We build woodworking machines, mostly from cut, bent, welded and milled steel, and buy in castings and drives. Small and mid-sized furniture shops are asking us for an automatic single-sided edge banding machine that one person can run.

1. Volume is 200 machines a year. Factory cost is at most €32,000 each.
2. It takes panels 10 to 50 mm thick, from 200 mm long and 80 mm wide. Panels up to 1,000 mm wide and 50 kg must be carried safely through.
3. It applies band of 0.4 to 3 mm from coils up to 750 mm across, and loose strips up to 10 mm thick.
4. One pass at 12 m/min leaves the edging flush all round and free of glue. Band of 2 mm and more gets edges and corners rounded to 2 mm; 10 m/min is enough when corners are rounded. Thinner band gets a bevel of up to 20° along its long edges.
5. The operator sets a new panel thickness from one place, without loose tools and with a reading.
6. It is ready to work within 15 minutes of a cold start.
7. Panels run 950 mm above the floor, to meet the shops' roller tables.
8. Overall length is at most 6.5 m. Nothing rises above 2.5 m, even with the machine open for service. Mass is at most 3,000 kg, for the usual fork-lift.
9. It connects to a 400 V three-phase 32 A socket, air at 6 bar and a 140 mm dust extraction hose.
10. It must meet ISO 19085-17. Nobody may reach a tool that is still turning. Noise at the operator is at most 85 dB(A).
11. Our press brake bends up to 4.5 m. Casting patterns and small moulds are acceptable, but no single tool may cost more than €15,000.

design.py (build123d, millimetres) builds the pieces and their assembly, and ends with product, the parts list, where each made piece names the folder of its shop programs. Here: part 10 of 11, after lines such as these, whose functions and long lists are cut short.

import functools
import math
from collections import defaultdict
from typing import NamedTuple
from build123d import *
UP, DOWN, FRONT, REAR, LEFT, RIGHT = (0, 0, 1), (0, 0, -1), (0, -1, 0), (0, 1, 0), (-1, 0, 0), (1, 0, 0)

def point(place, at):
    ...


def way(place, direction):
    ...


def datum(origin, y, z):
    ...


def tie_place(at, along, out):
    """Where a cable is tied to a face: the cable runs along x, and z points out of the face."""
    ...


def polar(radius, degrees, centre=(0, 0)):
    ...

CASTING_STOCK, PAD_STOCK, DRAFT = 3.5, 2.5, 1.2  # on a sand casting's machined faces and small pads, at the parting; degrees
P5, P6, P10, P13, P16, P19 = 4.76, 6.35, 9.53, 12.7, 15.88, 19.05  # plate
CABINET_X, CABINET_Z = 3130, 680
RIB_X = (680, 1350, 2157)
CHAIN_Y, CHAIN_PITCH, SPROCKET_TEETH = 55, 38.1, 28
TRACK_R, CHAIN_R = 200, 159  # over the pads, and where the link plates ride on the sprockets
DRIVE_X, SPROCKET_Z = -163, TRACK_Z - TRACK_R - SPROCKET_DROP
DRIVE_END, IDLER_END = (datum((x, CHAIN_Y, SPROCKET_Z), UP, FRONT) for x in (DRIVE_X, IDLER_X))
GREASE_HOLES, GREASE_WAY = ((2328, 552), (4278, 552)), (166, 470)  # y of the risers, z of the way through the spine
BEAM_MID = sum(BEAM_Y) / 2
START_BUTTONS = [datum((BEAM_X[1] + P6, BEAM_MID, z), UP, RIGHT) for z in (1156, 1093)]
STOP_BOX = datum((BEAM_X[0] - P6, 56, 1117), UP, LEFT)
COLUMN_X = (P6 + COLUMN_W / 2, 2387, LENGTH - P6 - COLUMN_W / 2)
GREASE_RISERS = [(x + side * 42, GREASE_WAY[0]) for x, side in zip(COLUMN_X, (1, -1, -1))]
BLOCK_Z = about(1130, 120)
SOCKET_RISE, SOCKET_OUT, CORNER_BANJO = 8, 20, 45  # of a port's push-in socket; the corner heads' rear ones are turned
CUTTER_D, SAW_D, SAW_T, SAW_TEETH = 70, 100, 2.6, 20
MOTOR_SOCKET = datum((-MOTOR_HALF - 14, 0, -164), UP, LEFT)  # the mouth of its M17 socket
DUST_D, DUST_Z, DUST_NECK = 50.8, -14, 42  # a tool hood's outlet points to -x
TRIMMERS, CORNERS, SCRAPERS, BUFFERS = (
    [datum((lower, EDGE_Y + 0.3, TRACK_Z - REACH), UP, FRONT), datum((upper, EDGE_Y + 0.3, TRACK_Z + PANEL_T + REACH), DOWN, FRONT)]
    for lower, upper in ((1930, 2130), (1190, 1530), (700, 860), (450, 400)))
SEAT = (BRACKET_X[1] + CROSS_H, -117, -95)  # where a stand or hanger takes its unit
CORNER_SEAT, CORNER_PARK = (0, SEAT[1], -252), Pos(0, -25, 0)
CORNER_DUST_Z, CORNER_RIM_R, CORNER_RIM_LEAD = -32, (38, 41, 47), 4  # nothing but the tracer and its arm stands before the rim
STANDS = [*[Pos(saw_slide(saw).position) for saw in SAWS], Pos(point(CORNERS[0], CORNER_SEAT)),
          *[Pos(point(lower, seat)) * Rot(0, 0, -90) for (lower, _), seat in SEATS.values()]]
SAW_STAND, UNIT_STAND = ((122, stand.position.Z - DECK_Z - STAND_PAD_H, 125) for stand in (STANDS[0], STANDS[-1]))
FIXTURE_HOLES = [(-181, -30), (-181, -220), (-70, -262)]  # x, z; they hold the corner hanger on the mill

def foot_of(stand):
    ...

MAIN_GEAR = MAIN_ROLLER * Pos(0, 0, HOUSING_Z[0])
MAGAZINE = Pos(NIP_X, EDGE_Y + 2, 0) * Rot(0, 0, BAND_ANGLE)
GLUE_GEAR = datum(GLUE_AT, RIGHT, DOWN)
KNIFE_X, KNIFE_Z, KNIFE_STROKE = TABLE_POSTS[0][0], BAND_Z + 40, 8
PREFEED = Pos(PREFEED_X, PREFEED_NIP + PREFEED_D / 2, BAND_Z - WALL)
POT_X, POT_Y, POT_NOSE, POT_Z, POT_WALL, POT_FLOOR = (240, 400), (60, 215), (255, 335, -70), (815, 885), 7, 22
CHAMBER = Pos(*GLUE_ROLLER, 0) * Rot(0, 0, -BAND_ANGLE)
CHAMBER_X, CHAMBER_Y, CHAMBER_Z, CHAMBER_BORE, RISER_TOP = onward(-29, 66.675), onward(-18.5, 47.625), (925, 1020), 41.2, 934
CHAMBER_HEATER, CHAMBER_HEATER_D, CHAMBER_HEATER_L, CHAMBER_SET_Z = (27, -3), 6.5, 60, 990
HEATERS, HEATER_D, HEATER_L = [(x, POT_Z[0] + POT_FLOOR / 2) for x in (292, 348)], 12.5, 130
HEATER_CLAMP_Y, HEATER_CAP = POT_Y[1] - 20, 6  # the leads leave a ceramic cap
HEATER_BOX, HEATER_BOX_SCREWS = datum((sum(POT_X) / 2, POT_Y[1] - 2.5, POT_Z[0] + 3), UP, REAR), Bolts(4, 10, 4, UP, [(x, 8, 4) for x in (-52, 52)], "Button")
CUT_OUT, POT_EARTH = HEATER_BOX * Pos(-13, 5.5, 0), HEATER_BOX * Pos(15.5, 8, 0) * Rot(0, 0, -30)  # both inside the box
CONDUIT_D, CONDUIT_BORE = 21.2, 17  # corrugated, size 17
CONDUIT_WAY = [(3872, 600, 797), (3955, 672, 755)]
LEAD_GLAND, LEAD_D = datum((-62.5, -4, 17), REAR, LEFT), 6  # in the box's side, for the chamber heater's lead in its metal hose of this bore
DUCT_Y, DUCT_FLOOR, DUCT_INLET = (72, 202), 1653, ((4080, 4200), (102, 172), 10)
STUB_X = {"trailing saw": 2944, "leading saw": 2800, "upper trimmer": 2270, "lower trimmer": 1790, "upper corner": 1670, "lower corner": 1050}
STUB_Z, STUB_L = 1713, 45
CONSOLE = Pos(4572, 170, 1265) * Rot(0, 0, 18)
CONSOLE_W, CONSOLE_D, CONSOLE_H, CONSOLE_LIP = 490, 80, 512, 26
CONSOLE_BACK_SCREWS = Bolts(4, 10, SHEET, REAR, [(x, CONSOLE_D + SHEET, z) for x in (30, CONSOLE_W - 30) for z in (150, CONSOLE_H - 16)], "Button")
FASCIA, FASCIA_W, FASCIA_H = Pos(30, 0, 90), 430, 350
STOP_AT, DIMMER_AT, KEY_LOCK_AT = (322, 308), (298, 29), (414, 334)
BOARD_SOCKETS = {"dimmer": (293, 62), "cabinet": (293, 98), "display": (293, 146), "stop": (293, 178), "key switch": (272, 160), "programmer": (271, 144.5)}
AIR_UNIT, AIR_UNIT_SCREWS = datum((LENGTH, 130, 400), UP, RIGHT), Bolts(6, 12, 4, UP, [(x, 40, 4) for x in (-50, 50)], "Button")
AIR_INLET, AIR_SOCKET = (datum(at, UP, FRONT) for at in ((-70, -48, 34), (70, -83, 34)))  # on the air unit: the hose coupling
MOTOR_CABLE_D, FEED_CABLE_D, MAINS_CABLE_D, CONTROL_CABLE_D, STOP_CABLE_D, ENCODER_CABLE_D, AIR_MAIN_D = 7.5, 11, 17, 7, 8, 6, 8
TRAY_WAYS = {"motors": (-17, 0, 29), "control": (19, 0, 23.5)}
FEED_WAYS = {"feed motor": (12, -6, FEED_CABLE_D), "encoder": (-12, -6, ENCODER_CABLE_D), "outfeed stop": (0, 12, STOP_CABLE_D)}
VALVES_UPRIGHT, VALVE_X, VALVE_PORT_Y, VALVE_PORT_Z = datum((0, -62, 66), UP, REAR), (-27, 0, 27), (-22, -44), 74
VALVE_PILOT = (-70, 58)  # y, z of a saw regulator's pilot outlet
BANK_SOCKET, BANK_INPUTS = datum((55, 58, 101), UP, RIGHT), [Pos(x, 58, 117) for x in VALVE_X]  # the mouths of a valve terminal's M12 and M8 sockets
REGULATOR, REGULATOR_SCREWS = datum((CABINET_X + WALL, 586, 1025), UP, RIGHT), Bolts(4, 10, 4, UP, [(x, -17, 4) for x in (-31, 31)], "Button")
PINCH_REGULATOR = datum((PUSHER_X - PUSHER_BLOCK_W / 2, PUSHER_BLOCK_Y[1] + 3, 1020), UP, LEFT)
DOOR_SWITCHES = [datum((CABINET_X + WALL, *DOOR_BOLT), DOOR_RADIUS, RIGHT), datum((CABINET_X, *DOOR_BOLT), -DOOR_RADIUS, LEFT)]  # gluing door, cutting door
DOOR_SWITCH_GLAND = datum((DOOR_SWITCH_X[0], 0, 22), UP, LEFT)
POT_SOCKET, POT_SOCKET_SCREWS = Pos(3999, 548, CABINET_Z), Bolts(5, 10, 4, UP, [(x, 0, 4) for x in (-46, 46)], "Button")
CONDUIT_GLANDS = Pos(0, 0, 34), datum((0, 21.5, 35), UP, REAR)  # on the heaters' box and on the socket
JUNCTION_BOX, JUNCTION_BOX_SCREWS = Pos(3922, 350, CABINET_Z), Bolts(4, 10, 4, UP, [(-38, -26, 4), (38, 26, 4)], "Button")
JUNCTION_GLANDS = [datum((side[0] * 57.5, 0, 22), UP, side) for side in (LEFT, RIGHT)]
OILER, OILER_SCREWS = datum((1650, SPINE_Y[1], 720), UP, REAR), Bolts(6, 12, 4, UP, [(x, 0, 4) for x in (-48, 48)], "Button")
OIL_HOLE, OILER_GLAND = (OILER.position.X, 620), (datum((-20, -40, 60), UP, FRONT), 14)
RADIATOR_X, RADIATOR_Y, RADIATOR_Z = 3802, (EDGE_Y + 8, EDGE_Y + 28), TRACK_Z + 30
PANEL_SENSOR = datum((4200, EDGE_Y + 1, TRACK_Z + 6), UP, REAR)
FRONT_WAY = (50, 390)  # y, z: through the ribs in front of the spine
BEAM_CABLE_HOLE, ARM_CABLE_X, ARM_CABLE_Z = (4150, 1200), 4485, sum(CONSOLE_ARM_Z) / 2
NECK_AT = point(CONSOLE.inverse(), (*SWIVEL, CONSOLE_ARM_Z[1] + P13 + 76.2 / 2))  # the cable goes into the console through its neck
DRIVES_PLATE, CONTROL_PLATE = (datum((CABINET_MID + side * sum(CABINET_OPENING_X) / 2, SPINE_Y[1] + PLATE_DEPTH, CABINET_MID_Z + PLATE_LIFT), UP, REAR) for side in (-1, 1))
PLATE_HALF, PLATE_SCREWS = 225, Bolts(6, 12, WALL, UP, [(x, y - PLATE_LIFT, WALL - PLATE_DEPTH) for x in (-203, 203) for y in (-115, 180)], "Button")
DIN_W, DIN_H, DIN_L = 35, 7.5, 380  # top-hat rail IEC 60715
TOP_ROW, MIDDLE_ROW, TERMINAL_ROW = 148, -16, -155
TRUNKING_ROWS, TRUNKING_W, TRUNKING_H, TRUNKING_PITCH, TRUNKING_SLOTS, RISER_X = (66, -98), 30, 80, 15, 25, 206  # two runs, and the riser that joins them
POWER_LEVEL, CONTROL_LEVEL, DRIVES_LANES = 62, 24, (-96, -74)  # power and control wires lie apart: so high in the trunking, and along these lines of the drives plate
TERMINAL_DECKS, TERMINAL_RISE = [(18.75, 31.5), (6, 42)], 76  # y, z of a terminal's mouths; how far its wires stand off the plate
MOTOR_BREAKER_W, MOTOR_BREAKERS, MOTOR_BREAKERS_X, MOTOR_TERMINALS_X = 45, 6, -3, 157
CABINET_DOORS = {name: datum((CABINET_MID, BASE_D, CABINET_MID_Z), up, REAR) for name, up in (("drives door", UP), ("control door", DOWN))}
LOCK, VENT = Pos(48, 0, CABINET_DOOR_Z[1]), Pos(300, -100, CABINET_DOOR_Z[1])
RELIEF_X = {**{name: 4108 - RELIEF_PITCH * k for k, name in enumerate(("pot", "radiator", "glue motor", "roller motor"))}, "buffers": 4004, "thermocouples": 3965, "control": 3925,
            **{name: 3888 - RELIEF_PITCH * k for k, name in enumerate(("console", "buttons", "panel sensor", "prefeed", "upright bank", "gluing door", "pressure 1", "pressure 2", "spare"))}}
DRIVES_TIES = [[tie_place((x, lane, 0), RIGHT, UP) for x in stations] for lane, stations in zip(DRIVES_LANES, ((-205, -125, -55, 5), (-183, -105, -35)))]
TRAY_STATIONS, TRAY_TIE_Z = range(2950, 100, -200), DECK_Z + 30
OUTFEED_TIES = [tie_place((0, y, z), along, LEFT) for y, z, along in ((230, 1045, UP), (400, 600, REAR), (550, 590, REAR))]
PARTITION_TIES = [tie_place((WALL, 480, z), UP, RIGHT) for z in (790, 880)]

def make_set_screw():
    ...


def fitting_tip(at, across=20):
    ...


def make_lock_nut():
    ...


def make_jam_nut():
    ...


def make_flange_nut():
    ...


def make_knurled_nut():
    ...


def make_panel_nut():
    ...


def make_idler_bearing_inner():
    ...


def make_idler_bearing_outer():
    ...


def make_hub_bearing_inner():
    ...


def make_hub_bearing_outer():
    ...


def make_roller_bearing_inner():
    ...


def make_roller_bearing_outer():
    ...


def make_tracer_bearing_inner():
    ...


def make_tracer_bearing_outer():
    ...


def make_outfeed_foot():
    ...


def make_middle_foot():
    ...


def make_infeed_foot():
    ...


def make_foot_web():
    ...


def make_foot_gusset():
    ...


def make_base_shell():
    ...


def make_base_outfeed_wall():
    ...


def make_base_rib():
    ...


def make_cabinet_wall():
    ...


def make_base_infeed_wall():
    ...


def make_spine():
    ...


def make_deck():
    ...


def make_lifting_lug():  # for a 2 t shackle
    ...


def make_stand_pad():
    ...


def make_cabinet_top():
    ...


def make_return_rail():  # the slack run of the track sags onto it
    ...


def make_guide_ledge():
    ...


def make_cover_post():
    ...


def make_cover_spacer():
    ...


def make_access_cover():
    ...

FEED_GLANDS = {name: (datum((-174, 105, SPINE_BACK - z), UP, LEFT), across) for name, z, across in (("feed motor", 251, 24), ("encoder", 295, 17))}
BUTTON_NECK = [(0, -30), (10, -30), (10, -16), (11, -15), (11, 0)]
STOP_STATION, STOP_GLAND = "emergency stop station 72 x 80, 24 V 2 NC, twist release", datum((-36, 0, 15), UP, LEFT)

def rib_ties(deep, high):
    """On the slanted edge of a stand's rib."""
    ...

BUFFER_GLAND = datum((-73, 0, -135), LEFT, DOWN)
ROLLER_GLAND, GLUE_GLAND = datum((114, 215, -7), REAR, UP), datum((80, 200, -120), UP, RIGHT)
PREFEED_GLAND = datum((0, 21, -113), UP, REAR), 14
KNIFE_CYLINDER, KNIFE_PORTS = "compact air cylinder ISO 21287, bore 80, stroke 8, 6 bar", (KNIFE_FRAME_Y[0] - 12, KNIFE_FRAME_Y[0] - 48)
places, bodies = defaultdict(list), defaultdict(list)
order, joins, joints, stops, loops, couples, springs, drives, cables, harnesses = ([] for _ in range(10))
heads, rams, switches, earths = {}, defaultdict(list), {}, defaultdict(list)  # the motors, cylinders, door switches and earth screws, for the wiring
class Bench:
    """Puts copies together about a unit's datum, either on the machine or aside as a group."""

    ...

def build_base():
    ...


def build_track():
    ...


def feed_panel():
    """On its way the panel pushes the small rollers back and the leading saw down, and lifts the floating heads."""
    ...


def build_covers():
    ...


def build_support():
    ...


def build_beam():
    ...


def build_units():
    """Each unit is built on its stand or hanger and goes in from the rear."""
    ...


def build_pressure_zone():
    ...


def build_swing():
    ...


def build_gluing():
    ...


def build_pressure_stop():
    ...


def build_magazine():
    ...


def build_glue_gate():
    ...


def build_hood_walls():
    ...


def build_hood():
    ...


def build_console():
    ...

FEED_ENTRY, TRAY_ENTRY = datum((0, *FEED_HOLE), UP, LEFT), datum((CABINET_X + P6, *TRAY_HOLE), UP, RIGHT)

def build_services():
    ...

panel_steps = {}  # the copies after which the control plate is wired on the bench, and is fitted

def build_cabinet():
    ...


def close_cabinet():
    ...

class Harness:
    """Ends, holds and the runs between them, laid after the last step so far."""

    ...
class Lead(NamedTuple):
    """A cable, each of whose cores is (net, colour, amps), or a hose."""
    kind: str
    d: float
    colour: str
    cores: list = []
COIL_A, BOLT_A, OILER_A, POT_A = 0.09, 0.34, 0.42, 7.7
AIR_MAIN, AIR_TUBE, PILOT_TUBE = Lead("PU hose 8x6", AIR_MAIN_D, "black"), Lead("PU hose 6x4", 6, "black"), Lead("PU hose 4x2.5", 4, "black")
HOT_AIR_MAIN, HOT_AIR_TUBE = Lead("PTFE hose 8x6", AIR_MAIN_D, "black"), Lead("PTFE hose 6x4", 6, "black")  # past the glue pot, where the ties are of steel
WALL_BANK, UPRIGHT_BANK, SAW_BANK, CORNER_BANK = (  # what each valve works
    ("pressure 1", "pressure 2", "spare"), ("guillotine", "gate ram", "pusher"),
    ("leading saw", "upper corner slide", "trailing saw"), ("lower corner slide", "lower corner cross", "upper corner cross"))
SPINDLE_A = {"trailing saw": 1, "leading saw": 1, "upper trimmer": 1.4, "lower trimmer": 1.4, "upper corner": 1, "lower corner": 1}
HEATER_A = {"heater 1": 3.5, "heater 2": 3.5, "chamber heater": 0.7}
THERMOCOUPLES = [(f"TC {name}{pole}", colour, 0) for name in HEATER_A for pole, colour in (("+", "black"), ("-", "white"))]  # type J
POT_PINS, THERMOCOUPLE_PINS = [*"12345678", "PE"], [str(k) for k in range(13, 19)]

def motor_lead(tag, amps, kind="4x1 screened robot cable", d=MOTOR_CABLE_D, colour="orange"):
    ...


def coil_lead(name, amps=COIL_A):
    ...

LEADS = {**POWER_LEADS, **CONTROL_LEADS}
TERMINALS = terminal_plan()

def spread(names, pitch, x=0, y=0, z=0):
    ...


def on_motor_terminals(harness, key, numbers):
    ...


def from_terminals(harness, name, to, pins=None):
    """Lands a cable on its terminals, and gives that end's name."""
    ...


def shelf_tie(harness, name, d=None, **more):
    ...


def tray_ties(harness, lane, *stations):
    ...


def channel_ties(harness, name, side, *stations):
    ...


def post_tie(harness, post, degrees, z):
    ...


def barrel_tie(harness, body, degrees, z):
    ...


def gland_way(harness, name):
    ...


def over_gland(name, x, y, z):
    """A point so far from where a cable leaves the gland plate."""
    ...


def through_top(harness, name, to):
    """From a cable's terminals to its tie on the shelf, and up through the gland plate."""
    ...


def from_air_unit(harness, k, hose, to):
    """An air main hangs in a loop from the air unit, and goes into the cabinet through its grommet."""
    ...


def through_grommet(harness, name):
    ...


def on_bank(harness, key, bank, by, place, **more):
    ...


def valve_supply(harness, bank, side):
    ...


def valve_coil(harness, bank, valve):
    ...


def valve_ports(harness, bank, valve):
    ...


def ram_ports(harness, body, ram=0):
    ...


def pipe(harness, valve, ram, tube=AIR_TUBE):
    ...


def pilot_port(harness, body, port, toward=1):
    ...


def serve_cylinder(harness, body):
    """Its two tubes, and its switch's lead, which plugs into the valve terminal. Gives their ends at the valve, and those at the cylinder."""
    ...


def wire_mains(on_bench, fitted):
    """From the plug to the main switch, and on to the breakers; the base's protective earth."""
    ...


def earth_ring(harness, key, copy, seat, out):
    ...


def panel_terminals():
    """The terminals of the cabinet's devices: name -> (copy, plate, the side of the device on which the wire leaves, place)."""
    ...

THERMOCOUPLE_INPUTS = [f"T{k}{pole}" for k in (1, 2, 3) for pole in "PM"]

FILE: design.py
def wire_panel(name, wires, level, lane, on_bench, fitted):
    """Single wires (net, terminal, terminal, size, amps). The control plate is wired on the bench: its wires go through the trunking's
    nearest slots and lie in it at level. Their tails are tied along the drives plate's lane when both plates are in."""
    loom, table, drops, (upper, lower) = Harness(name, on_bench), panel_terminals(), defaultdict(dict), TRUNKING_ROWS

    def drop_of(terminal):
        """The terminals whose wires leave a device together."""
        copy, plate, side, (x, y, _) = table[terminal]
        if plate is DRIVES_PLATE:
            return terminal.split()[0], copy, side, None, None
        slot, duct = min(round(x / TRUNKING_PITCH), TRUNKING_SLOTS // 2 - 1), upper if y > MIDDLE_ROW else lower
        return f"{copy.split('-')[0].lower()} {rows[duct]} {slot + TRUNKING_SLOTS // 2 + 1}", copy, side, duct, TRUNKING_PITCH * slot

    def on_plate(x, y, z=level, plate=CONTROL_PLATE):
        return point(plate, (x, y, z))

    rows, along, line, d = {upper: "upper", lower: "lower"}, way(CONTROL_PLATE, RIGHT), DRIVES_LANES[lane], 11 if level == POWER_LEVEL else 6
    for net, *terminals, size, amps in wires:
        for terminal in terminals:
            drops[drop_of(terminal)][terminal.replace(" ", "-")] = table[terminal][3]
        loom.wire(net, *[f"{drop_of(terminal)[0]}.{terminal.replace(' ', '-')}" for terminal in terminals], size, amps)

    entries, taps = {upper: [], lower: []}, []
    for (key, copy, side, duct, slot), pins in drops.items():
        x, y, z = (sum(axis) / len(pins) for axis in zip(*pins.values()))
        loom.land(key, copy, CONTROL_PLATE if duct else DRIVES_PLATE, pins, (0, side, 0) if side else UP, **({} if duct else fitted))
        if not duct:
            taps.append((key, x, line if abs(y + 22 * side - line) < 5 else y + 22 * side, z))
        elif side:
            entries[duct].append((slot, key, on_plate(slot, duct - side * (TRUNKING_W / 2 + 3), z), on_plate(slot, duct, z)))
        else:
            entries[duct].append((slot, key, on_plate(slot, y, TERMINAL_RISE), on_plate(slot, duct - TRUNKING_W / 2 - 3, TERMINAL_RISE - 8), on_plate(slot, duct, (TERMINAL_RISE + level) / 2)))
    riser = loom.hold("riser", on_plate(RISER_X + 22, line), along)
    for duct, row in entries.items():
        second, forks = sorted(row)[1][0], []
        for slot, key, *way_in in sorted(row):  # the wires of two slots join the bundle together
            x = 2 * TRUNKING_PITCH * math.ceil((max(slot, second) / TRUNKING_PITCH + 1) / 2) + TRUNKING_PITCH / 2
            forks.append(loom.hold(f"{rows[duct]} {x:+.0f}", on_plate(x, duct), along))
            loom.run(key, *way_in, forks[-1], dressed=True)
        turn = [on_plate(RISER_X, duct), on_plate(RISER_X, line)] if duct == upper else []
        loom.run(*dict.fromkeys(forks), *turn, riser, dressed=True, **{"in": "Trunking-1"})

    ties = {at.position.X: loom.tie(f"tie {k}", "Drives plate-1", DRIVES_PLATE * at, d, **fitted) for k, at in enumerate(DRIVES_TIES[lane], 1)}
    loom.run(riser, on_plate(PLATE_HALF + 25, line), on_plate(-PLATE_HALF - 5, line, d / 2, DRIVES_PLATE), *ties.values(), dressed=True, cover="ties")
    for key, x, y, z in taps:
        back = key == "R1" and level == POWER_LEVEL  # the brake's wires come from the converters' side
        tie = min(at for at in ties if at > x) if back else max(at for at in ties if at < x)
        turn = tie + (-18 if back else 18)
        loom.run(ties[tie], *[on_plate(*at, DRIVES_PLATE) for at in dict.fromkeys([(turn, line, d / 2), (turn, line, z), (x, y, z)])], key, dressed=True)


def wire_spindle_feed():
    """Three short wires from the spindle converter down to the motor breakers' busbar."""
    link, table = Harness("Spindle feed"), panel_terminals()
    ends = [link.land(tag, table[f"{tag} {pins[0]}"][0], DRIVES_PLATE, {pin: table[f"{tag} {pin}"][3] for pin in pins}, out) for tag, pins, out in (("U2", "UVW", FRONT), ("Q1", "135", REAR))]
    (x, y, z), (to_x, to_y, to_z) = table["U2 V"][3], table["Q1 3"][3]
    link.run(ends[0], *[point(DRIVES_PLATE, at) for at in ((x, y - 28, z), (to_x, to_y + 24, to_z + 25), (to_x, to_y + 24, to_z))], ends[1], dressed=True)
    for phase, pole in zip("UVW", "135"):
        link.wire(f"SPINDLES {phase}", f"U2.{phase}", f"Q1.{pole}", "1.5 mm2 black", 6.8)


def wire_cabinet(on_bench, fitted):
    taken = set()

    def x1(net, group=None):
        """A terminal of this net whose upper side is still free."""
        number = next(n for name, row in TERMINALS.items() for n, own, *_ in row if own == net and group in (None, name) and n not in taken)
        taken.add(number)
        return f"X1 {number}"

    def power(net, a, b, amps):
        return net, a, b, "1.5 mm2 black", amps

    def phases(tag, first, firsts, second, seconds, amps, names=("L1", "L2", "L3")):
        return [power(f"{tag} {name}", f"{first} {a}", f"{second} {b}", amps) for name, a, b in zip(names, firsts, seconds)]

    def to_motor(tag, contactor, amps):
        return [power(f"{tag} {phase}", f"{contactor} {pole}", x1(f"{tag} {phase}"), amps) for phase, pole in zip("UVW", "246")]

    def signal(net, a, b, amps=0.02, colour="blue"):
        return net, a, b, f"0.5 mm2 {'white' if net == '0V' else colour}", amps

    line = ("L1", "L2", "L3")
    wire_panel("Cabinet power", [
        *phases("F1", "F1", "246", "U1", line, 6.5), *phases("F2", "F2", "246", "U2", line, 6.5), *phases("F3", "F3", "246", "K1", "135", 1.1),
        *phases("FEED", "U1", "UVW", "X2", "135", 6.3, "UVW"), *phases("FEED", "X2", "246", "K2", "135", 1.4, "UVW"),
        *to_motor("BUFFER", "K1", 1.1), *to_motor("ROLLER", "K2", 0.65), *to_motor("GLUE", "K3", 0.75),
        power("BRAKE+", "U2 RP", "R1 1", 1.5), power("BRAKE-", "U2 RM", "R1 2", 1.5),
        power("F4 L1", "F4 2", "K4 1", POT_A), power("HEAT L", "K4 2", "V1 1", POT_A), power("POT L", "V1 2", x1("POT L"), POT_A),
        power("F4 L2", "F4 4", "K4 3", 1.1), power("IR L", "K4 4", x1("IR L"), 1.1),
        power("F4 L3", "F4 6", "G1 L", 0.7), ("N", x1("N", "radiator"), "G1 N", "1.5 mm2 light blue", 0.7),
        *[("PE", x1("PE", group), to, "2.5 mm2 green-yellow", 0)
          for group, to in (("radiator", "G1 PE"), ("glue motor", "U1 PE"), ("roller motor", "U2 PE"), ("lower buffer", "Q1 PE"), ("upper buffer", "X2 7"))],
    ], POWER_LEVEL, 0, on_bench, fitted)

    valves = [f"Y {name}" for name in (*CORNER_BANK, "oiler", *SAW_BANK, *UPRIGHT_BANK, *WALL_BANK)]
    sensors = ["B air", *[f"B {name}" for name in (*CORNER_BANK, *SAW_BANK)], "S stop", "S start", "B panel"]
    outputs, inputs = (iter([f"A1 {kind}{k}" for k in range(24)]) for kind in "QI")
    wire_panel("Cabinet control", [
        ("+24V", "G1 plus", x1("+24V"), "1 mm2 blue", 4), ("0V", "G1 minus", x1("0V"), "1 mm2 white", 4),
        *[signal("+24V F7", x1("+24V F7"), to, amps) for to, amps in (("A1 L", 1.9), ("K0 A1", 0.1), ("K0 13", 0.9), ("K0 55", 0.7))],
        *[signal("0V", x1("0V"), to, amps) for to, amps in (("A1 M", 0.4), ("K0 A2", 0.1), ("K4 A2", 0.7), ("V1 A2", 0.02), ("U1 COM", 0.05), ("U2 COM", 0.05))],
        # Both channels pass the console's stop, the outfeed stop and the two door switches in turn
        *[signal(f"SAFE {channel}{link}", f"K0 {pin}", x1(f"SAFE {channel}{link}")) for channel, pins in (("A", ("S11", "S12")), ("B", ("S21", "S22"))) for link, pin in zip((0, 4), pins)],
        *[signal(f"SAFE {channel}{link}", x1(f"SAFE {channel}{link}"), x1(f"SAFE {channel}{link}")) for channel in "AB" for link in (1, 2, 3)],
        signal("MIRROR 1", "K0 S33", "K1 21"), signal("MIRROR 2", "K4 22", "K0 S34"), signal("SAFE OK", "K0 Y32", next(inputs)),
        signal("+24V SAFE", "K0 14", "A1 LS", 0.7), signal("Y dump", "K0 24", x1("Y dump"), 0.2), signal("UNLOCK", "K0 56", x1("UNLOCK"), 2 * BOLT_A),
        *[signal(f"K{k} coil", next(outputs), f"K{k} A1", 0.17) for k in (1, 2, 3, 4)],
        signal("+24V F5", x1("+24V F5"), "K1 95"), signal("OVERLOAD", "K3 96", next(inputs)),
        *[signal(net, next(outputs), x1(net), OILER_A if "oiler" in net else COIL_A) for net in (*valves, "STEP", "ENABLE")],
        *[signal(net, x1(net), next(inputs)) for net in sensors],
        # The encoder's, the console's bus and the thermocouples' wires go on as twisted pairs
        *[signal(net, x1(net), f"A1 {pin}", colour=colour) for net, pin, colour in (("TRACK A", "CA", "green"), ("TRACK B", "CB", "yellow"), ("A", "DA", "green"), ("B", "DB", "yellow"))],
        *[signal(net, x1(net), f"A1 {pin}", 0, colour) for (net, colour, _), pin in zip(THERMOCOUPLES, THERMOCOUPLE_INPUTS)],
        signal("HEAT", next(outputs), "V1 A1"), *[signal(net, next(outputs), to) for net, to in (("FEED RUN", "U1 RUN"), ("FEED SLOW", "U1 SLOW"), ("SPINDLES RUN", "U2 RUN"))],
        *[signal(f"{tag} OK", f"{tag} OK", next(inputs)) for tag in ("U1", "U2")],
        *[signal(f"STO {k}", a, b) for k, pin in ((1, "38"), (2, "48")) for a, b in ((f"K0 {pin}", f"U1 STO{k}"), (f"U1 STO{k}", f"U2 STO{k}"))],  # twin ferrules at U1
        signal("+24V F5", x1("+24V F5"), "R1 T1"), signal("BRAKE HOT", "R1 T2", next(inputs)),
    ], CONTROL_LEVEL, 1, on_bench, fitted)


def wire_motors():
    """The motor cables of the cutting bay and the feed: over the shelf, out into the tray and along its front wall."""
    loom = Harness("Motor cables")
    gathers, lane = [shelf_tie(loom, f"spindles {k}") for k in (1, 2)], [shelf_tie(loom, f"motors {k}") for k in (1, 2, 3, 4)]
    for k, (name, amps) in enumerate(SPINDLE_A.items()):
        (head, motor), pins = heads[f"{name} spindle"], ("2", "4", "6", "PE")
        angled = {} if "saw" in name else {"exit": way(head.origin, DOWN)}
        loom.end(name, motor, "M17 4", head.origin * MOTOR_SOCKET, keyed="each cable reaches only its own motor", **angled)
        x = MOTOR_BREAKERS_X + MOTOR_BREAKER_W * (k - (MOTOR_BREAKERS - 1) / 2)
        breaker = loom.land(f"Q{k + 1}", "Motor breaker row-1", DRIVES_PLATE, spread(pins, 11.25, x, TERMINAL_ROW - 33.75, DIN_H + 56.25))
        loom.cable(motor_lead(name.upper(), amps), breaker, name, pins)
        loom.run(breaker, gathers[k // 3])
    for name in ("lower buffer", "upper buffer"):
        head, motor = heads[name]
        loom.run(from_terminals(loom, name, loom.gland(name, motor, head.origin * BUFFER_GLAND)), shelf_tie(loom, "buffers"))
    gland, across = FEED_GLANDS["feed motor"]
    feed, terminals = loom.gland("feed motor", "Feed motor-1", DRIVE_END * gland, across), on_motor_terminals(loom, "X2", "1357")
    loom.cable(motor_lead("FEED", 4.9, "4x2.5 screened rubber cable", FEED_CABLE_D, "black"), terminals, feed, "1357")
    for gather, tie in zip(gathers, lane[2:]):
        loom.run(gather, tie)
    entry = loom.grip("tray entry", "Tray cable entry-1", TRAY_ENTRY, (*TRAY_WAYS["motors"][:2], -4))
    loom.run(terminals, shelf_tie(loom, "feed motor"), (3285, 590, 250), (3265, 665, 490), entry)
    loom.run("shelf buffers", (3935, 550, 172), *lane, (3215, 610, 270), (3230, 660, 500), entry, *tray_ties(loom, "motors", *TRAY_STATIONS), cover="ties")

    def rib(stand, copy, sizes):
        return [loom.tie(f"{copy} {k}".lower(), copy, foot_of(STANDS[stand]) * at) for k, at in enumerate(rib_ties(*sizes[:2]), 1)]
    loom.run("tray 2950", (2875, 650, 585), (2862, 580, 595), (2935, 485, 590), *rib(0, "Saw stand-1", SAW_STAND), (2985, 375, 1120), (3060, 290, 1275), (3100, 190, 1250), "trailing saw")
    loom.run("tray 2950", (2850, 660, 592), (2775, 590, 580), *channel_ties(loom, "saw bridge", 0, 0, 1, 2),
             (2725, 200, 580), (2650, 180, 635), (2605, 180, 760), "leading saw")
    loom.run("tray 2350", (2270, 672, 630), (2230, 620, 880), (2210, 480, 1030), 30, "upper trimmer")
    low, high = channel_ties(loom, "cutting mast", 1, 1, 2)
    loom.run("tray 1950", (1875, 660, 600), (1843, 615, 700), low, high, (1843, 585, 985), (1805, 540, 1040), (1705, 490, 1050), (1635, 410, 1032), 60, "upper corner")
    loom.run(low, (1850, 565, 890), (1855, 450, 930), 25, "lower trimmer")
    loom.run("tray 1350", (1265, 660, 620), (1200, 570, 610), *rib(2, "Unit stand-1", UNIT_STAND), (1165, 500, 760), (1120, 505, 880), (1103, 420, 925), 30, "lower corner")
    loom.run("tray 550", (460, 660, 610), (420, 540, 790), (421, 390, 880), "lower buffer")
    loom.run("tray 550", (470, 675, 640), (440, 610, 900), (432, 450, 1030), 25, "upper buffer")
    loom.run("tray 150", loom.grip("feed entry", "Feed cable entry-1", FEED_ENTRY, (*FEED_WAYS["feed motor"][:2], -4)),
             (-130, 640, 520), (-290, 480, 445), (-420, 380, 570), (-440, 362, 770), feed)


def wire_controls():
    """The control cables and the air main of the cutting bay and the outfeed end, along the tray's rear wall."""
    loom, (gland, across) = Harness("Control cables"), FEED_GLANDS["encoder"]
    ends = {"outfeed stop": loom.gland("outfeed stop", "Stop box-1", STOP_BOX * STOP_GLAND), "encoder": loom.gland("encoder", "Feed motor-1", DRIVE_END * gland, across),
            "oiler": loom.gland("oiler", "Track oiler-1", OILER * OILER_GLAND[0], OILER_GLAND[1]),
            "cutting door": loom.gland("cutting door", switches["cutting door"][0], DOOR_SWITCHES[1] * DOOR_SWITCH_GLAND),
            "saw bank": on_bank(loom, "saw bank", 2, "M12 8", BANK_SOCKET), "corner bank": on_bank(loom, "corner bank", 3, "M12 8", BANK_SOCKET),
            "fan": loom.end("fan", "Filter fan-1", "lead", CABINET_DOORS["drives door"] * VENT * datum((57, 0, -35), REAR, RIGHT), pitch=1.5, after="@cabinet door-1 group")}
    for name, end in ends.items():
        loom.run(from_terminals(loom, name, end), 4, shelf_tie(loom, "control"))
    lane, supply = [shelf_tie(loom, f"control {k}") for k in (1, 2, 3, 4)], valve_supply(loom, 2, 1)
    loom.run(from_air_unit(loom, 2, AIR_MAIN, supply), (4200, 640, 210), *lane[:2])
    entry = loom.grip("tray entry", "Tray cable entry-1", TRAY_ENTRY, (*TRAY_WAYS["control"][:2], -4))
    loom.run("shelf control", (3905, 570, 195), *lane[1:], (3290, 675, 280), (3260, 700, 510), entry, *tray_ties(loom, "control", *TRAY_STATIONS), cover="ties")
    loom.run(lane[-1], shelf_tie(loom, "fan"), (3300, 770, 215), (3255, 745, 250), (3235, 735, 305), (3290, 770, 315), 130, "fan")
    loom.run(entry, (3070, 700, 635), (3030, 610, 670), (3065, 545, 698), (3103, 560, 710), "cutting door")
    loom.run("tray 2750", (2660, 690, 605), "saw bank")
    loom.run("tray 2950", (2840, 715, 600), (2730, 630, 595), (2630, 585, 545), supply)
    link = valve_supply(loom, 2, -1), valve_supply(loom, 3, 1)
    loom.cable(AIR_MAIN, *link)
    loom.run(link[0], (2270, 590, 535), (2130, 650, 595), (2040, 715, 590), "tray 1950")
    loom.run("tray 1550", (1440, 712, 595), (1340, 625, 600), (1220, 585, 545), link[1])
    loom.run("tray 1350", (1230, 700, 605), "corner bank")
    loom.run("tray 1750", (1680, 715, 580), (1640, 640, 590), (1648, 520, 545), (1660, 390, 527), (1668, 270, 529), (1670, 195, 570), "oiler")
    out = {name: loom.grip(f"{name} entry", "Feed cable entry-1", FEED_ENTRY, (*FEED_WAYS[name][:2], -4)) for name in ("encoder", "outfeed stop")}
    loom.run("tray 150", out["encoder"], (-130, 670, 520), (-290, 515, 450), (-410, 420, 570), (-425, 408, 770), "encoder")
    high, low, side = (loom.tie(f"wall {k}", "Hood outfeed wall-1", at) for k, at in enumerate(OUTFEED_TIES, 1))
    loom.run("tray 150", out["outfeed stop"], (-38, 680, 588), (-48, 640, 590), (-18, 590, 591), side, low,
             (-6, 300, 650), (-6, 240, 830), high, (-18, 232, 1110), (-70, 200, 1145), 25, "outfeed stop")

    lead = Harness("Air unit cable")
    plug = lead.end("air unit", "Air unit-1", "M12 4", AIR_UNIT * AIR_SOCKET)
    lead.run(from_terminals(lead, "air unit", plug, "1342"), (3985, 340, 272), (4110, 360, 290), (4240, 290, 300), through_grommet(lead, "air unit"),
             (4390, 268, 285), (4415, 262, 230), (4392, 228, 198), (4367, 203, 225), plug)


def pipe_cutting_units():
    loom = Harness("Saw air lines")
    for body, gather, heading, *points in (("leading saw", (2385, 490, 680), (-1, -1, 0), (2290, 430, 645), (2205, 380, 600), (2185, 325, 608)),
                                           ("trailing saw", (2515, 440, 680), FRONT, (2495, 375, 635), (2515, 318, 600))):
        (starts, (front, rear, switch)), (seat, side, (_, port), _) = serve_cylinder(loom, body), rams[body][0]
        pilot = on_bank(loom, f"{body} pilot", 2, "fitting", Pos(VALVE_X[SAW_BANK.index(body)], *VALVE_PILOT))  # the main air holds the check open
        loom.cable(PILOT_TUBE, pilot, pilot_port(loom, body, 1))
        near, far = loom.hold(f"{body} valve", gather, heading), loom.hold(f"{body} cylinder", point(seat, (0, side + SOCKET_RISE, port + 100)), way(seat, UP))
        for start in (*starts, pilot):
            loom.run(start, near)
        loom.run(near, *points, far, cover="spiral")
        for end in (rear, f"{body} pilot 2"):
            loom.run(far, end)
        ties = [barrel_tie(loom, body, 135, z) for z in (200, 110)]
        loom.run(far, point(seat, (-16, 17, port + 8)), *ties, front)
        loom.run(ties[-1], switch)

    loom = Harness("Corner air lines")

    def corner(body, gather=None):
        """Gives the breakout behind its cylinder. A short tube takes the check's pilot from the other port."""
        (starts, (front, rear, switch)), (seat, side, (_, port), _) = serve_cylinder(loom, body), rams[body][0]
        far, tie = loom.hold(f"{body} cylinder", point(seat, (-75, side + SOCKET_RISE, port + 36)), way(seat, RIGHT)), barrel_tie(loom, body, 125, port - 45)
        for start in starts:
            loom.run(start, 0 if gather else 15, gather or far)
        for route in ((rear,), (switch,), (tie, front)):
            loom.run(far, *route)
        pilots = pilot_port(loom, body, 0), pilot_port(loom, body, 1, -1)
        loom.cable(PILOT_TUBE, *pilots)
        loom.run(*pilots)
        return far
    corner("lower corner slide")
    cross, slide = loom.hold("cross valves", (1130, 590, 690), RIGHT), loom.hold("upper slide valve", (2400, 590, 730), LEFT)
    mast, (first, *tray) = channel_ties(loom, "cutting mast", 0, 0, 1, 2, 3), tray_ties(loom, "tubes", 1250, 1450, 1650)
    loom.run(cross, first, *tray, (1765, 645, 570), *mast, cover="ties")
    loom.run(slide, (2330, 630, 610), *tray_ties(loom, "tubes", 2250, 2050), (1860, 645, 560), mast[0])
    loom.run(first, (1345, 635, 555), (1395, 565, 570), (1335, 480, 585), 20, corner("lower corner cross", cross), cover="spiral")
    loom.run(mast[-1], (1790, 615, 1150), (1730, 545, 1250), 30, corner("upper corner slide", slide), cover="spiral")
    hanger = loom.tie("hanger", "Corner hanger-1", CORNERS[1] * tie_place((FIXTURE_HOLES[2][0], SEAT[1], CORNER_SEAT[2] + CASTING_STOCK - 24), RIGHT, DOWN))
    loom.run(mast[-1], (1795, 610, 1120), (1760, 510, 1150), (1690, 425, 1125), 25, hanger, (1500, 440, 1125), (1430, 520, 1190), (1425, 500, 1295), 20,
             corner("upper corner cross", cross), cover="spiral")


def wire_glue_motor():
    """From the junction box in a loop that lets the unit swing, before the pot covers both."""
    lead = Harness("Glue motor cable")
    box, motor = lead.gland("junction box", "Junction box-1", JUNCTION_BOX * JUNCTION_GLANDS[1]), lead.gland("glue motor", "Glue motor-1", GLUE_GEAR * GLUE_GLAND)
    lead.cable(LEADS["glue motor"], box, motor)
    lead.run(box, (4040, 338, 703), (4085, 305, 708), (4138, 318, 735), (4140, 362, 782), (4092, 350, 816), motor)

def wire_pot(after):
    """The leads of the heaters, their thermocouples and the cut-out run whole through the conduit to the plug, so the pot comes off with it."""
    loom, box, socket = Harness("Glue pot leads", after), MAGAZINE * HEATER_BOX, POT_SOCKET * CONDUIT_GLANDS[1]
    boxed, plugged, pins = {"after": "Heater box-1"}, {"after": "Pot socket-1"}, POT_PINS + THERMOCOUPLE_PINS
    plug = loom.land("plug", "Pot socket-1", socket, {pin: (*polar(5.5, 360 * k / len(pins)), -4) for k, pin in enumerate(pins)}, by="screw", fitted_in_place=True, **plugged)
    near, far = loom.grip("plug gland", "Pot socket-1", socket, (0, 0, 19), **plugged), loom.grip("box gland", "Heater box-1", box * CONDUIT_GLANDS[0], (0, 0, 19), **boxed)
    fork = loom.hold("box", point(box, (0, 0, 29)), way(box, UP))
    loom.run(plug, near, dressed=True)
    loom.run(near, *CONDUIT_WAY[::-1], far, cover=f"conduit {CONDUIT_BORE}")
    loom.run(far, fork, dressed=True)

    def inside(*points):
        return [point(box, at) for at in points]
    for k, (x, z) in enumerate(HEATERS, 1):
        across = sum(POT_X) / 2 - x
        loom.run(fork, *inside((0, 0, 23), (across, 8, 23)), loom.end(f"heater {k}", f"Heater-{k}", "lead", MAGAZINE * datum((x, POT_Y[1] + HEATER_CAP, z), UP, REAR), pitch=2.1), dressed=True)
    loom.run(fork, loom.end("cut-out", "Thermal cutout-1", "lead", MAGAZINE * CUT_OUT * Pos(0, 0, 13), pitch=3), dressed=True)
    stud = MAGAZINE * POT_EARTH
    loom.run(fork, *inside((0, 0, 20)), *[point(stud, (0, -21, z)) for z in (12, 1.5)], earth_ring(loom, "earth", after, stud, way(stud, FRONT)), dressed=True)
    side, chamber = loom.grip("lead gland", "Heater box-1", box * LEAD_GLAND, (0, 0, 5), **boxed), MAGAZINE * CHAMBER * Pos(*CHAMBER_HEATER, CHAMBER_Z[1] + 4)
    loom.run(fork, *inside((0, -4, 17)), side, dressed=True)
    loom.run(side, *inside((-110, -4, 17)), point(MAGAZINE, (430, 55, 860)), *[point(chamber, (60, 0, z)) for z in (-125, 0)],
             loom.end("chamber heater", "Chamber heater-1", "lead", chamber * datum((8, 0, 0), UP, RIGHT), pitch=1.2), cover=f"grey conduit {LEAD_D}", dressed=True)
    loom.wire("POT L", "plug.1", "cut-out.1", "1.5 mm2 PTFE black", POT_A)
    loom.wire("POT HEAT", "plug.2", "cut-out.2", "1.5 mm2 PTFE black", POT_A)
    loom.wire("PE", "plug.PE", "earth.1", "1.5 mm2 PTFE green-yellow", 0)
    for k, (name, amps) in enumerate(HEATER_A.items()):
        for pin, (net, colour) in enumerate((("POT HEAT", "brown"), ("N", "blue"))):
            loom.wire(net, f"plug.{3 + k + 3 * pin}", f"{name}.{pin + 1}", f"1 mm2 PTFE {colour}", amps)
        for pin in (0, 1):
            net, colour, _ = THERMOCOUPLES[2 * k + pin]
            loom.wire(net, f"plug.{THERMOCOUPLE_PINS[2 * k + pin]}", f"{name}.{pin + 3}", f"0.25 mm2 PTFE {colour}", 0)


def wire_gluing_unit():
    loom = Harness("Glue pot supply")
    for name, pins, x in (("pot", POT_PINS, 12), ("thermocouples", THERMOCOUPLE_PINS, -16)):
        socket = loom.land(f"socket {name}", "Pot socket-1", POT_SOCKET * Pos(x, 0, 0) * Rot(0, 0, 90), spread(pins, 3), DOWN)
        top, y, _ = point(POT_SOCKET, (x, 0, 0))
        loom.run(from_terminals(loom, name, socket, pins), shelf_tie(loom, name), (RELIEF_X[name], y - 45, 230), (top, y, 480), socket)

    loom = Harness("Gluing motor cables")
    roller = loom.gland("roller motor", "Roller motor-1", MAIN_GEAR * ROLLER_GLAND)
    loom.run(through_top(loom, "roller motor", roller), (3695, 575, 775), (3672, 575, 860), (3680, 495, 905), roller)
    inlet = loom.gland("junction box", "Junction box-1", JUNCTION_BOX * JUNCTION_GLANDS[0])
    loom.run(through_top(loom, "glue motor", inlet), (3751, 535, 745), (3755, 470, 765), (3768, 400, 732), (3798, 358, 706), inlet)

    loom = Harness("Radiator cable")
    radiator = loom.end("radiator", "Radiator-1", "lead", datum((RADIATOR_X - 20, RADIATOR_Y[0] + 11, RADIATOR_Z - 30), REAR, DOWN), pitch=1.5)
    loom.run(through_top(loom, "radiator", radiator), (3728, 510, 740), (3722, 440, 697), (3710, 340, 692), (3700, 290, 730), post_tie(loom, 0, 70, 790),
             (3735, 250, 870), (3775, 180, 895), radiator)

    loom, (gland, across) = Harness("Band station lines"), PREFEED_GLAND
    sensor, prefeed = loom.end("panel sensor", "Panel sensor-1", "lead", PANEL_SENSOR * Pos(0, 0, 55), pitch=1.2), loom.gland("prefeed", "Prefeed motor-1", MAGAZINE * PREFEED * gland, across)
    pair, bank, post = loom.hold("cables", (3950, 615, 686), RIGHT), loom.hold("valves", (4155, 512, 712), RIGHT), post_tie(loom, 3, 90, 800)
    over = loom.hold("over table", (4158, 200, 1045), UP)
    for name in (sensor, prefeed):
        loom.run(through_top(loom, name, name), over_gland(name, 55, 5, 68), pair)
    loom.run(pair, (4080, 620, 686), (4175, 560, 688), (4220, 460, 705), post)
    loom.run(post, (4185, 385, 880), (4138, 275, 900), (4150, 208, 945), over, cover="ties")
    loom.run(bank, (4205, 480, 712), (4226, 425, 738), post)
    loom.run(post, (4212, 398, 835), (4190, 380, 862), (4170, 340, 852), prefeed)
    loom.run(post, (4190, 385, 878), (4140, 290, 895), (4160, 228, 900), (4197, 216, 925), (4200, 205, 950), sensor)
    knife = [loom.end(f"guillotine {name}", "Guillotine cylinder-1", "fitting", fitting_tip(MAGAZINE * Pos(KNIFE_X, y, KNIFE_Z + 48), 14)) for name, y in zip(("front", "rear"), KNIFE_PORTS)]
    gate = ram_ports(loom, "gate ram")
    for valve, ram in enumerate((knife, gate)):
        for start in pipe(loom, valve_ports(loom, 1, valve), ram, HOT_AIR_TUBE)[0]:
            loom.run(start, bank)
    for end, *points in ((knife[0], (4122, 201, 1083)), (knife[1], (4128, 183, 1085)),
                         (gate[0], (4120, 228, 1115), (4020, 230, 1092), (3975, 200, 1072)), (gate[1], (4130, 218, 1100), (4070, 220, 1078))):
        loom.run(over, *points, end)

    loom = Harness("Upright bank lines")
    splitter = loom.inline("splitter", "splice", (3985, 503, 748), RIGHT)
    coiled = [loom.hold(f"spare {k}", (*polar(45, 90 * side, (3900, 490)), CABINET_Z + 6 + 4 * k), (side, 0, 0)) for k, side in ((1, 1), (2, -1))]
    loom.run(through_top(loom, "upright bank", splitter), (3800, 549, 740), coiled[0])
    loom.run(coiled[0], (*polar(45, 0, (3900, 490)), CABINET_Z + 12), coiled[1], cover="ties")  # its spare length lies in a tied turn
    loom.run(coiled[1], (3856, 480, 705), (3895, 515, 730), splitter)
    for valve, name in enumerate(UPRIGHT_BANK):
        coil = valve_coil(loom, 1, valve)
        loom.cable(coil_lead(name), splitter, coil, (str(valve + 1), "4"))
        loom.run(splitter, (loom.ends[coil]["at"][0] - 12, 490, 746), coil)
    supply = valve_supply(loom, 1, 1)
    loom.run(from_air_unit(loom, 0, HOT_AIR_MAIN, supply), (4225, 475, 205), shelf_tie(loom, "air 1"), (4000, 540, 205), (3900, 565, 275), (3822, 553, 440), gland_way(loom, "upright air"),
             (3850, 510, 765), (3910, 440, 755), (3965, 403, 754), supply)

    loom = Harness("Pusher tubes")
    (front, rear), (first, second) = ram_ports(loom, "pusher"), valve_ports(loom, 1, 2)
    inlet, outlet = (loom.end(f"regulator {name}", "Pinch regulator-1", "fitting", MAGAZINE * PINCH_REGULATOR * fitting_tip(datum((x, -18, 19), UP, FRONT), 12))
                     for name, x in (("in", 8), ("out", -8)))  # the pinch is set at its own regulator
    pipe(loom, (first, second, outlet), (front, inlet, rear), HOT_AIR_TUBE)
    bank, fork = loom.hold("valve", (3975, 510, 715), LEFT), loom.hold("fork", (3735, 600, 880), UP)  # clear of the pusher's rods
    for start in (first, second):
        loom.run(start, bank)
    loom.run(bank, (3860, 535, 730), (3765, 590, 785), fork, cover="ties")
    loom.run(fork, (3712, 590, 955), (3690, 545, 988), front)
    loom.run(fork, (3700, 580, 925), (3650, 520, 942), inlet)
    loom.run(outlet, (3615, 520, 958), barrel_tie(loom, "pusher", 270, 160), (3592, 725, 985), (3600, 765, 988), (3635, 762, 990), rear)


def wire_pressure_zone():
    loom = Harness("Pressure zone lines")
    near, far = loom.hold("gland plate", (3610, 650, 690), LEFT), loom.hold("door", (3330, 620, 690), LEFT)
    door = loom.gland("gluing door", switches["gluing door"][0], DOOR_SWITCHES[0] * DOOR_SWITCH_GLAND)
    inlet, outlet = (loom.end(f"regulator {name}", "Regulator-1", "fitting", REGULATOR * fitting_tip(datum((22 * side[0], 0, 26), REAR, side), 17))
                     for name, side in (("in", RIGHT), ("out", LEFT)))
    coils = {name: valve_coil(loom, 0, valve) for valve, name in enumerate(WALL_BANK)}
    for name, end in {**coils, "gluing door": door}.items():
        loom.run(through_top(loom, name, end), over_gland(name, -22, 42, 60), near)
    loom.run(from_air_unit(loom, 1, AIR_MAIN, inlet), (4225, 562, 205), shelf_tie(loom, "air 2"), (4000, 605, 195), (3880, 600, 255), (3792, 575, 440),
             gland_way(loom, "wall air"), over_gland("wall air", -30, 55, 80), near)
    low, high = (loom.tie(f"partition {k}", "Partition-1", Pos(CABINET_X, 0, 0) * at) for k, at in enumerate(PARTITION_TIES, 1))
    loom.run(near, far, (3230, 520, 700), (3160, 485, 730), low, high, cover="ties")
    loom.run(far, (3250, 590, 686), (3195, 545, 690), (3160, 558, 706), door)
    loom.run(high, (3150, 520, 935), (3159, 640, 935), *[(3159, *polar(45, 45 * k, (640, 980))) for k in (-1, 0, 1)], inlet)
    for coil in coils.values():
        x, y, _ = loom.ends[coil]["at"]
        loom.run(high, (x - 8, y + 14, 975), (x + 6, y + 12, 1030), coil)

    loom.cable(AIR_TUBE, outlet, valve_supply(loom, 0, 1))
    loom.run(outlet, (3168, 522, 1000), (3200, 525, 955), (3245, 560, 975), (3235, 565, 1040), (3185, 548, 1060), "bank 1 in")
    for k in (0, 1):
        (first, second), (front, rear) = pipe(loom, valve_ports(loom, 0, k), ram_ports(loom, "pressure slide", k))
        (x, *_), (_, y, _) = loom.ends[front]["at"], loom.ends[first]["at"]
        loom.run(first, (x - 20 * k, y, 1005), (x + 38, 395, 925), (x + 20, 355, 898), front)
        loom.run(second, (x - 28 - 70 * k, y + 18, 985), (x - 5, 450, 920), rear)


def wire_fascia(face):
    """Four short leads from the keypad board, dressed before the fascia goes in."""
    fascia, after = CONSOLE * FASCIA, face.steps[-1]["put"][-1]
    colours = {"VIN": "red", "+5V": "red", "GND": "black", "A": "green", "B": "yellow", **{f"STOP{k}": "orange" for k in (1, 2, 3, 4)}}
    for name, ref, on, by, (x, z), depth, level, nets in (
            ("display", "J2", "Display-1", "JST XH 5", (195, 215), 14, 38, "VIN GND GND A B"),
            ("stop", "J3", "Console stop collar-1", "screw", STOP_AT, 27, 48, "STOP1 STOP2 STOP3 STOP4"),
            ("dimmer", "J4", "Dimmer-1", "solder", DIMMER_AT, 15, 34, "+5V DIMMER GND"),
            ("key switch", "J5", "Key switch-1", "solder", KEY_LOCK_AT, 15, 56, "LOCK GND")):
        lead, (u, v) = Harness(f"{name} lead".capitalize(), after), BOARD_SOCKETS[name]
        unit = lead.end(name, on, by, fascia * datum((x, depth, z), UP, REAR), **({} if name == "display" else {"pitch": 3.5}))
        lead.run(lead.socket(ref), point(fascia, (u, level, v)), point(fascia, (x, level, z)), unit, dressed=True)
        for pin, net in enumerate(nets.split(), 1):
            lead.wire(net, f"{ref}.{pin}", f"{name}.{pin}", f"AWG22 {colours.get(net, 'white')}", 0.35 if name == "display" and pin < 4 else 0.05)


def wire_console():
    """The console's and the beam buttons' cables rise together on the mast."""
    loom, (x, _, z) = Harness("Console and buttons"), NECK_AT
    pair, mast = loom.hold("pair", (3940, 690, 686), RIGHT), channel_ties(loom, "gluing mast", 0, 0, 1, 2, 3)
    console = loom.inline("console", "strip", point(CONSOLE, (x, CONSOLE_D - P5 - 27, z)), way(CONSOLE, FRONT), body="console")
    buttons = loom.inline("buttons", "strip", (BEAM_CABLE_HOLE[0] + 90, BEAM_MID - 12, 1175), RIGHT, body="beam")
    for name in (console, buttons):
        loom.run(through_top(loom, name, name), over_gland(name, 35, 50, 75), pair)
    loom.run(pair, (4120, 690, 686), (4225, 640, 710), *mast, cover="ties")
    bearer = loom.grip("console grommet", "Grommet-8", CONSOLE * datum((x, CONSOLE_D - P5, z), UP, FRONT))
    loom.run(mast[-1], (4244, 596, 1235), (4236, 545, 1268), (4228, 460, 1268), (4265, 398, ARM_CABLE_Z), through_grommet(loom, "hood"), (4425, 372, ARM_CABLE_Z), (4470, 387, ARM_CABLE_Z),
             through_grommet(loom, "arm"), (4500, 510, 1285), (4580, 560, 1330), (4655, 505, 1355), point(CONSOLE, (x, 200, z)), bearer, console)
    loom.run(mast[-1], (4243, 597, 1238), (4228, 540, 1282), (4185, 400, 1270), (4153, 220, 1205), 15, through_grommet(loom, "beam"), buttons)
    u, v = BOARD_SOCKETS["cabinet"]
    loom.run(console, point(CONSOLE, (x, 28, z)), *[point(CONSOLE * FASCIA, at) for at in ((u - 40, 28, 12), (u - 30, 42, v), (u, 42, v))], loom.socket("J1", fitted_in_place=True), dressed=True)
    for pin, ((net, colour, amps), own) in enumerate(zip(LEADS[console].cores, "+24V GND A B STOP1 STOP2 STOP3 STOP4".split()), 1):
        loom.wire(net if net == own else f"{net}>{own}", f"{console}.{pin}", f"J1.{pin}", f"0.34 mm2 {colour}", amps)
    for k, (name, at) in enumerate(zip(("Feed stop button", "Feed start button"), START_BUTTONS)):
        button = loom.end(name.lower(), f"{name}-1", "screw", at * datum((0, 0, BUTTON_NECK[0][1]), REAR, DOWN), pitch=8)
        loom.run(buttons, (4275, BEAM_MID - 12, 1175), point(at, (0, 0, -70)), button, dressed=True)
        for pin in (1, 2):
            net, colour, amps = LEADS[buttons].cores[2 * k + pin - 1]
            loom.wire(net, f"{buttons}.{2 * k + pin}", f"{button}.{pin}", f"0.75 mm2 {colour}", amps)
    back = Bench(CONSOLE, "console")
    back.put("Console back", REAR, 100)
    back.screw(CONSOLE_BACK_SCREWS)


def pipe_air_supply():
    hose = Harness("Air supply hose")
    coupling, shop = hose.end("coupling", "Air unit-1", "fitting", AIR_UNIT * AIR_INLET), hose.inline("shop air", "open", (4600, 1100, 9), REAR, out=FRONT)
    hose.run(coupling, (4368, 75, 120), (4400, 220, 12), (4470, 440, 15), (4550, 650, 90), (4590, 880, 25), shop)
    hose.cable(Lead("rubber hose 17x10", 17, "brown"), coupling, shop)


def wire_machine():
    """With the hood's roof and all doors still off: the cabinet first, then each bay."""
    on_bench, fitted = panel_steps["on the bench"], {"after": panel_steps["fitted"]}
    wire_cabinet(on_bench, fitted)
    wire_mains(on_bench, fitted)
    for harness in (wire_spindle_feed, wire_motors, wire_controls, pipe_cutting_units, wire_gluing_unit, wire_pressure_zone, pipe_air_supply, wire_console):
        harness()


# ---------------------------------------------------------------- Dust hoses, oil and grease lines

DUST_HOSE, OIL_LINE = (DUST_D + 5, "#77797a plastic"), (4, "clear")
DUST_DETOURS = {"lower trimmer": [(1920, 560, 1200), (1773, 380, 920)], "upper corner": [(1680, 680, 950)]}  # round the lines that leave the mast


def lay(kind, *route, bend=60):
    """A line through corners, each rounded; a corner is a point of the frame, or a body and a point."""
    corners = [(c[0], Vector(c[1])) if isinstance(c[0], str) else ("frame", Vector(c)) for c in route]
    through = []
    for k, ((body, a), (next_body, b)) in enumerate(zip(corners, corners[1:])):
        run, length = (b - a).normalized(), (b - a).length
        lead, tail = (0 if end else min(bend, length / 2) for end in (k == 0, k == len(corners) - 2))
        through.append([body, tuple(a + run * lead), tuple(run)])
        if lead + tail < length - 1:
            through.append([next_body, tuple(b - run * tail), tuple(run)])
    cables.append({"d": kind[0], "finish": kind[1], "through": through})


def via(place, *points):
    """Corners given about a datum of the frame, or about a bench."""
    bench = place if isinstance(place, Bench) else Bench(place)
    return [(bench.body, point(bench.origin, at)) for at in points]


def lay_dust_hoses():
    for name, x in STUB_X.items():
        mouth = -DUST_NECK - (SAW_D if "saw" in name else CUTTER_D) / 2
        head, _ = heads[f"{name} spindle"]
        away = via(head.origin, (mouth - 80, -300, DUST_Z)) if "saw" in name else via(head, (mouth - 80, 40, -380))
        z = CORNER_DUST_Z if "corner" in name else DUST_Z
        lay(DUST_HOSE, (x, DUCT_Y[1] + 10, STUB_Z), (x, 300, STUB_Z), (x, 560, STUB_Z - 130), *DUST_DETOURS.get(name, away), *via(head, (mouth - 80, 0, z), (mouth + 20, 0, z)), bend=160)


def lay_oil():
    x, z = OIL_HOLE
    lay(OIL_LINE, *via(OILER, (0, -40, 30), (0, -100, 30)), (x, CHAIN_Y, z), (x, CHAIN_Y, SPROCKET_Z - CHAIN_R + 3), bend=15)


def lay_grease():
    """From the two nipples to the lift's three runner blocks."""
    beam, (y, z), top = Bench(body="beam"), GREASE_WAY, BLOCK_Z[0] + 20
    near, far = ([(x, P5, high), (x, 9, high), (x, 9, z)] for x, high in GREASE_HOLES)
    along = [(x, *FRONT_WAY) for x in (RIB_X[-1] + 80, RIB_X[0] - 80)]
    for (x, _), column, start in zip(GREASE_RISERS, COLUMN_X, (near + along, near, far)):
        lay(OIL_LINE, *start, (x, 60, z), (x, y, z), (x, y, top - 120), *via(beam, (x, y, top), (column + math.copysign(30, x - column), y, top)), bend=15)


if __name__ == "__main__":
    for module in (build_base, build_track, build_pressure_zone, build_swing, build_gluing, build_pressure_stop, build_beam, build_units,
                   build_hood_walls, build_magazine, build_glue_gate, build_services, build_cabinet, build_console, wire_machine, close_cabinet,
                   build_hood, build_covers, build_support, lay_dust_hoses, lay_oil, lay_grease, feed_panel):
        module()

    assembly = Compound(children=[
        *[at * make_set_screw() for at in places["Set screw"]],  # Set screw
        *[at * make_lock_nut() for at in places["Lock nut"]],  # Lock nut
        *[at * make_jam_nut() for at in places["Jam nut"]],  # Jam nut
        *[at * make_flange_nut() for at in places["Flange nut"]],  # Flange nut
        *[at * make_knurled_nut() for at in places["Knurled nut"]],  # Knurled nut
        *[at * make_panel_nut() for at in places["Panel nut"]],  # Panel nut
        *[at * make_idler_bearing_inner() for at in places["Idler bearing inner"]],  # Idler bearing inner
        *[at * make_idler_bearing_outer() for at in places["Idler bearing outer"]],  # Idler bearing outer
        *[at * make_hub_bearing_inner() for at in places["Hub bearing inner"]],  # Hub bearing inner
        *[at * make_hub_bearing_outer() for at in places["Hub bearing outer"]],  # Hub bearing outer
        *[at * make_roller_bearing_inner() for at in places["Roller bearing inner"]],  # Roller bearing inner
        *[at * make_roller_bearing_outer() for at in places["Roller bearing outer"]],  # Roller bearing outer
        *[at * make_tracer_bearing_inner() for at in places["Tracer bearing inner"]],  # Tracer bearing inner
        *[at * make_tracer_bearing_outer() for at in places["Tracer bearing outer"]],  # Tracer bearing outer
        *[at * make_outfeed_foot() for at in places["Outfeed foot"]],  # Outfeed foot
        *[at * make_middle_foot() for at in places["Middle foot"]],  # Middle foot
        *[at * make_infeed_foot() for at in places["Infeed foot"]],  # Infeed foot
        *[at * make_foot_web() for at in places["Foot web"]],  # Foot web
        *[at * make_foot_gusset() for at in places["Foot gusset"]],  # Foot gusset
        *[at * make_base_shell() for at in places["Base shell"]],  # Base shell
        *[at * make_base_outfeed_wall() for at in places["Base outfeed wall"]],  # Base outfeed wall
        *[at * make_base_rib() for at in places["Base rib"]],  # Base rib
        *[at * make_cabinet_wall() for at in places["Cabinet wall"]],  # Cabinet wall
        *[at * make_base_infeed_wall() for at in places["Base infeed wall"]],  # Base infeed wall
        *[at * make_spine() for at in places["Spine"]],  # Spine
        *[at * make_deck() for at in places["Deck"]],  # Deck
        *[at * make_lifting_lug() for at in places["Lifting lug"]],  # Lifting lug
        *[at * make_stand_pad() for at in places["Stand pad"]],  # Stand pad
        *[at * make_cabinet_top() for at in places["Cabinet top"]],  # Cabinet top
        *[at * make_return_rail() for at in places["Return rail"]],  # Return rail
        *[at * make_guide_ledge() for at in places["Guide ledge"]],  # Guide ledge
        *[at * make_cover_post() for at in places["Cover post"]],  # Cover post
        *[at * make_cover_spacer() for at in places["Cover spacer"]],  # Cover spacer
        *[at * make_access_cover() for at in places["Access cover"]],  # Access cover
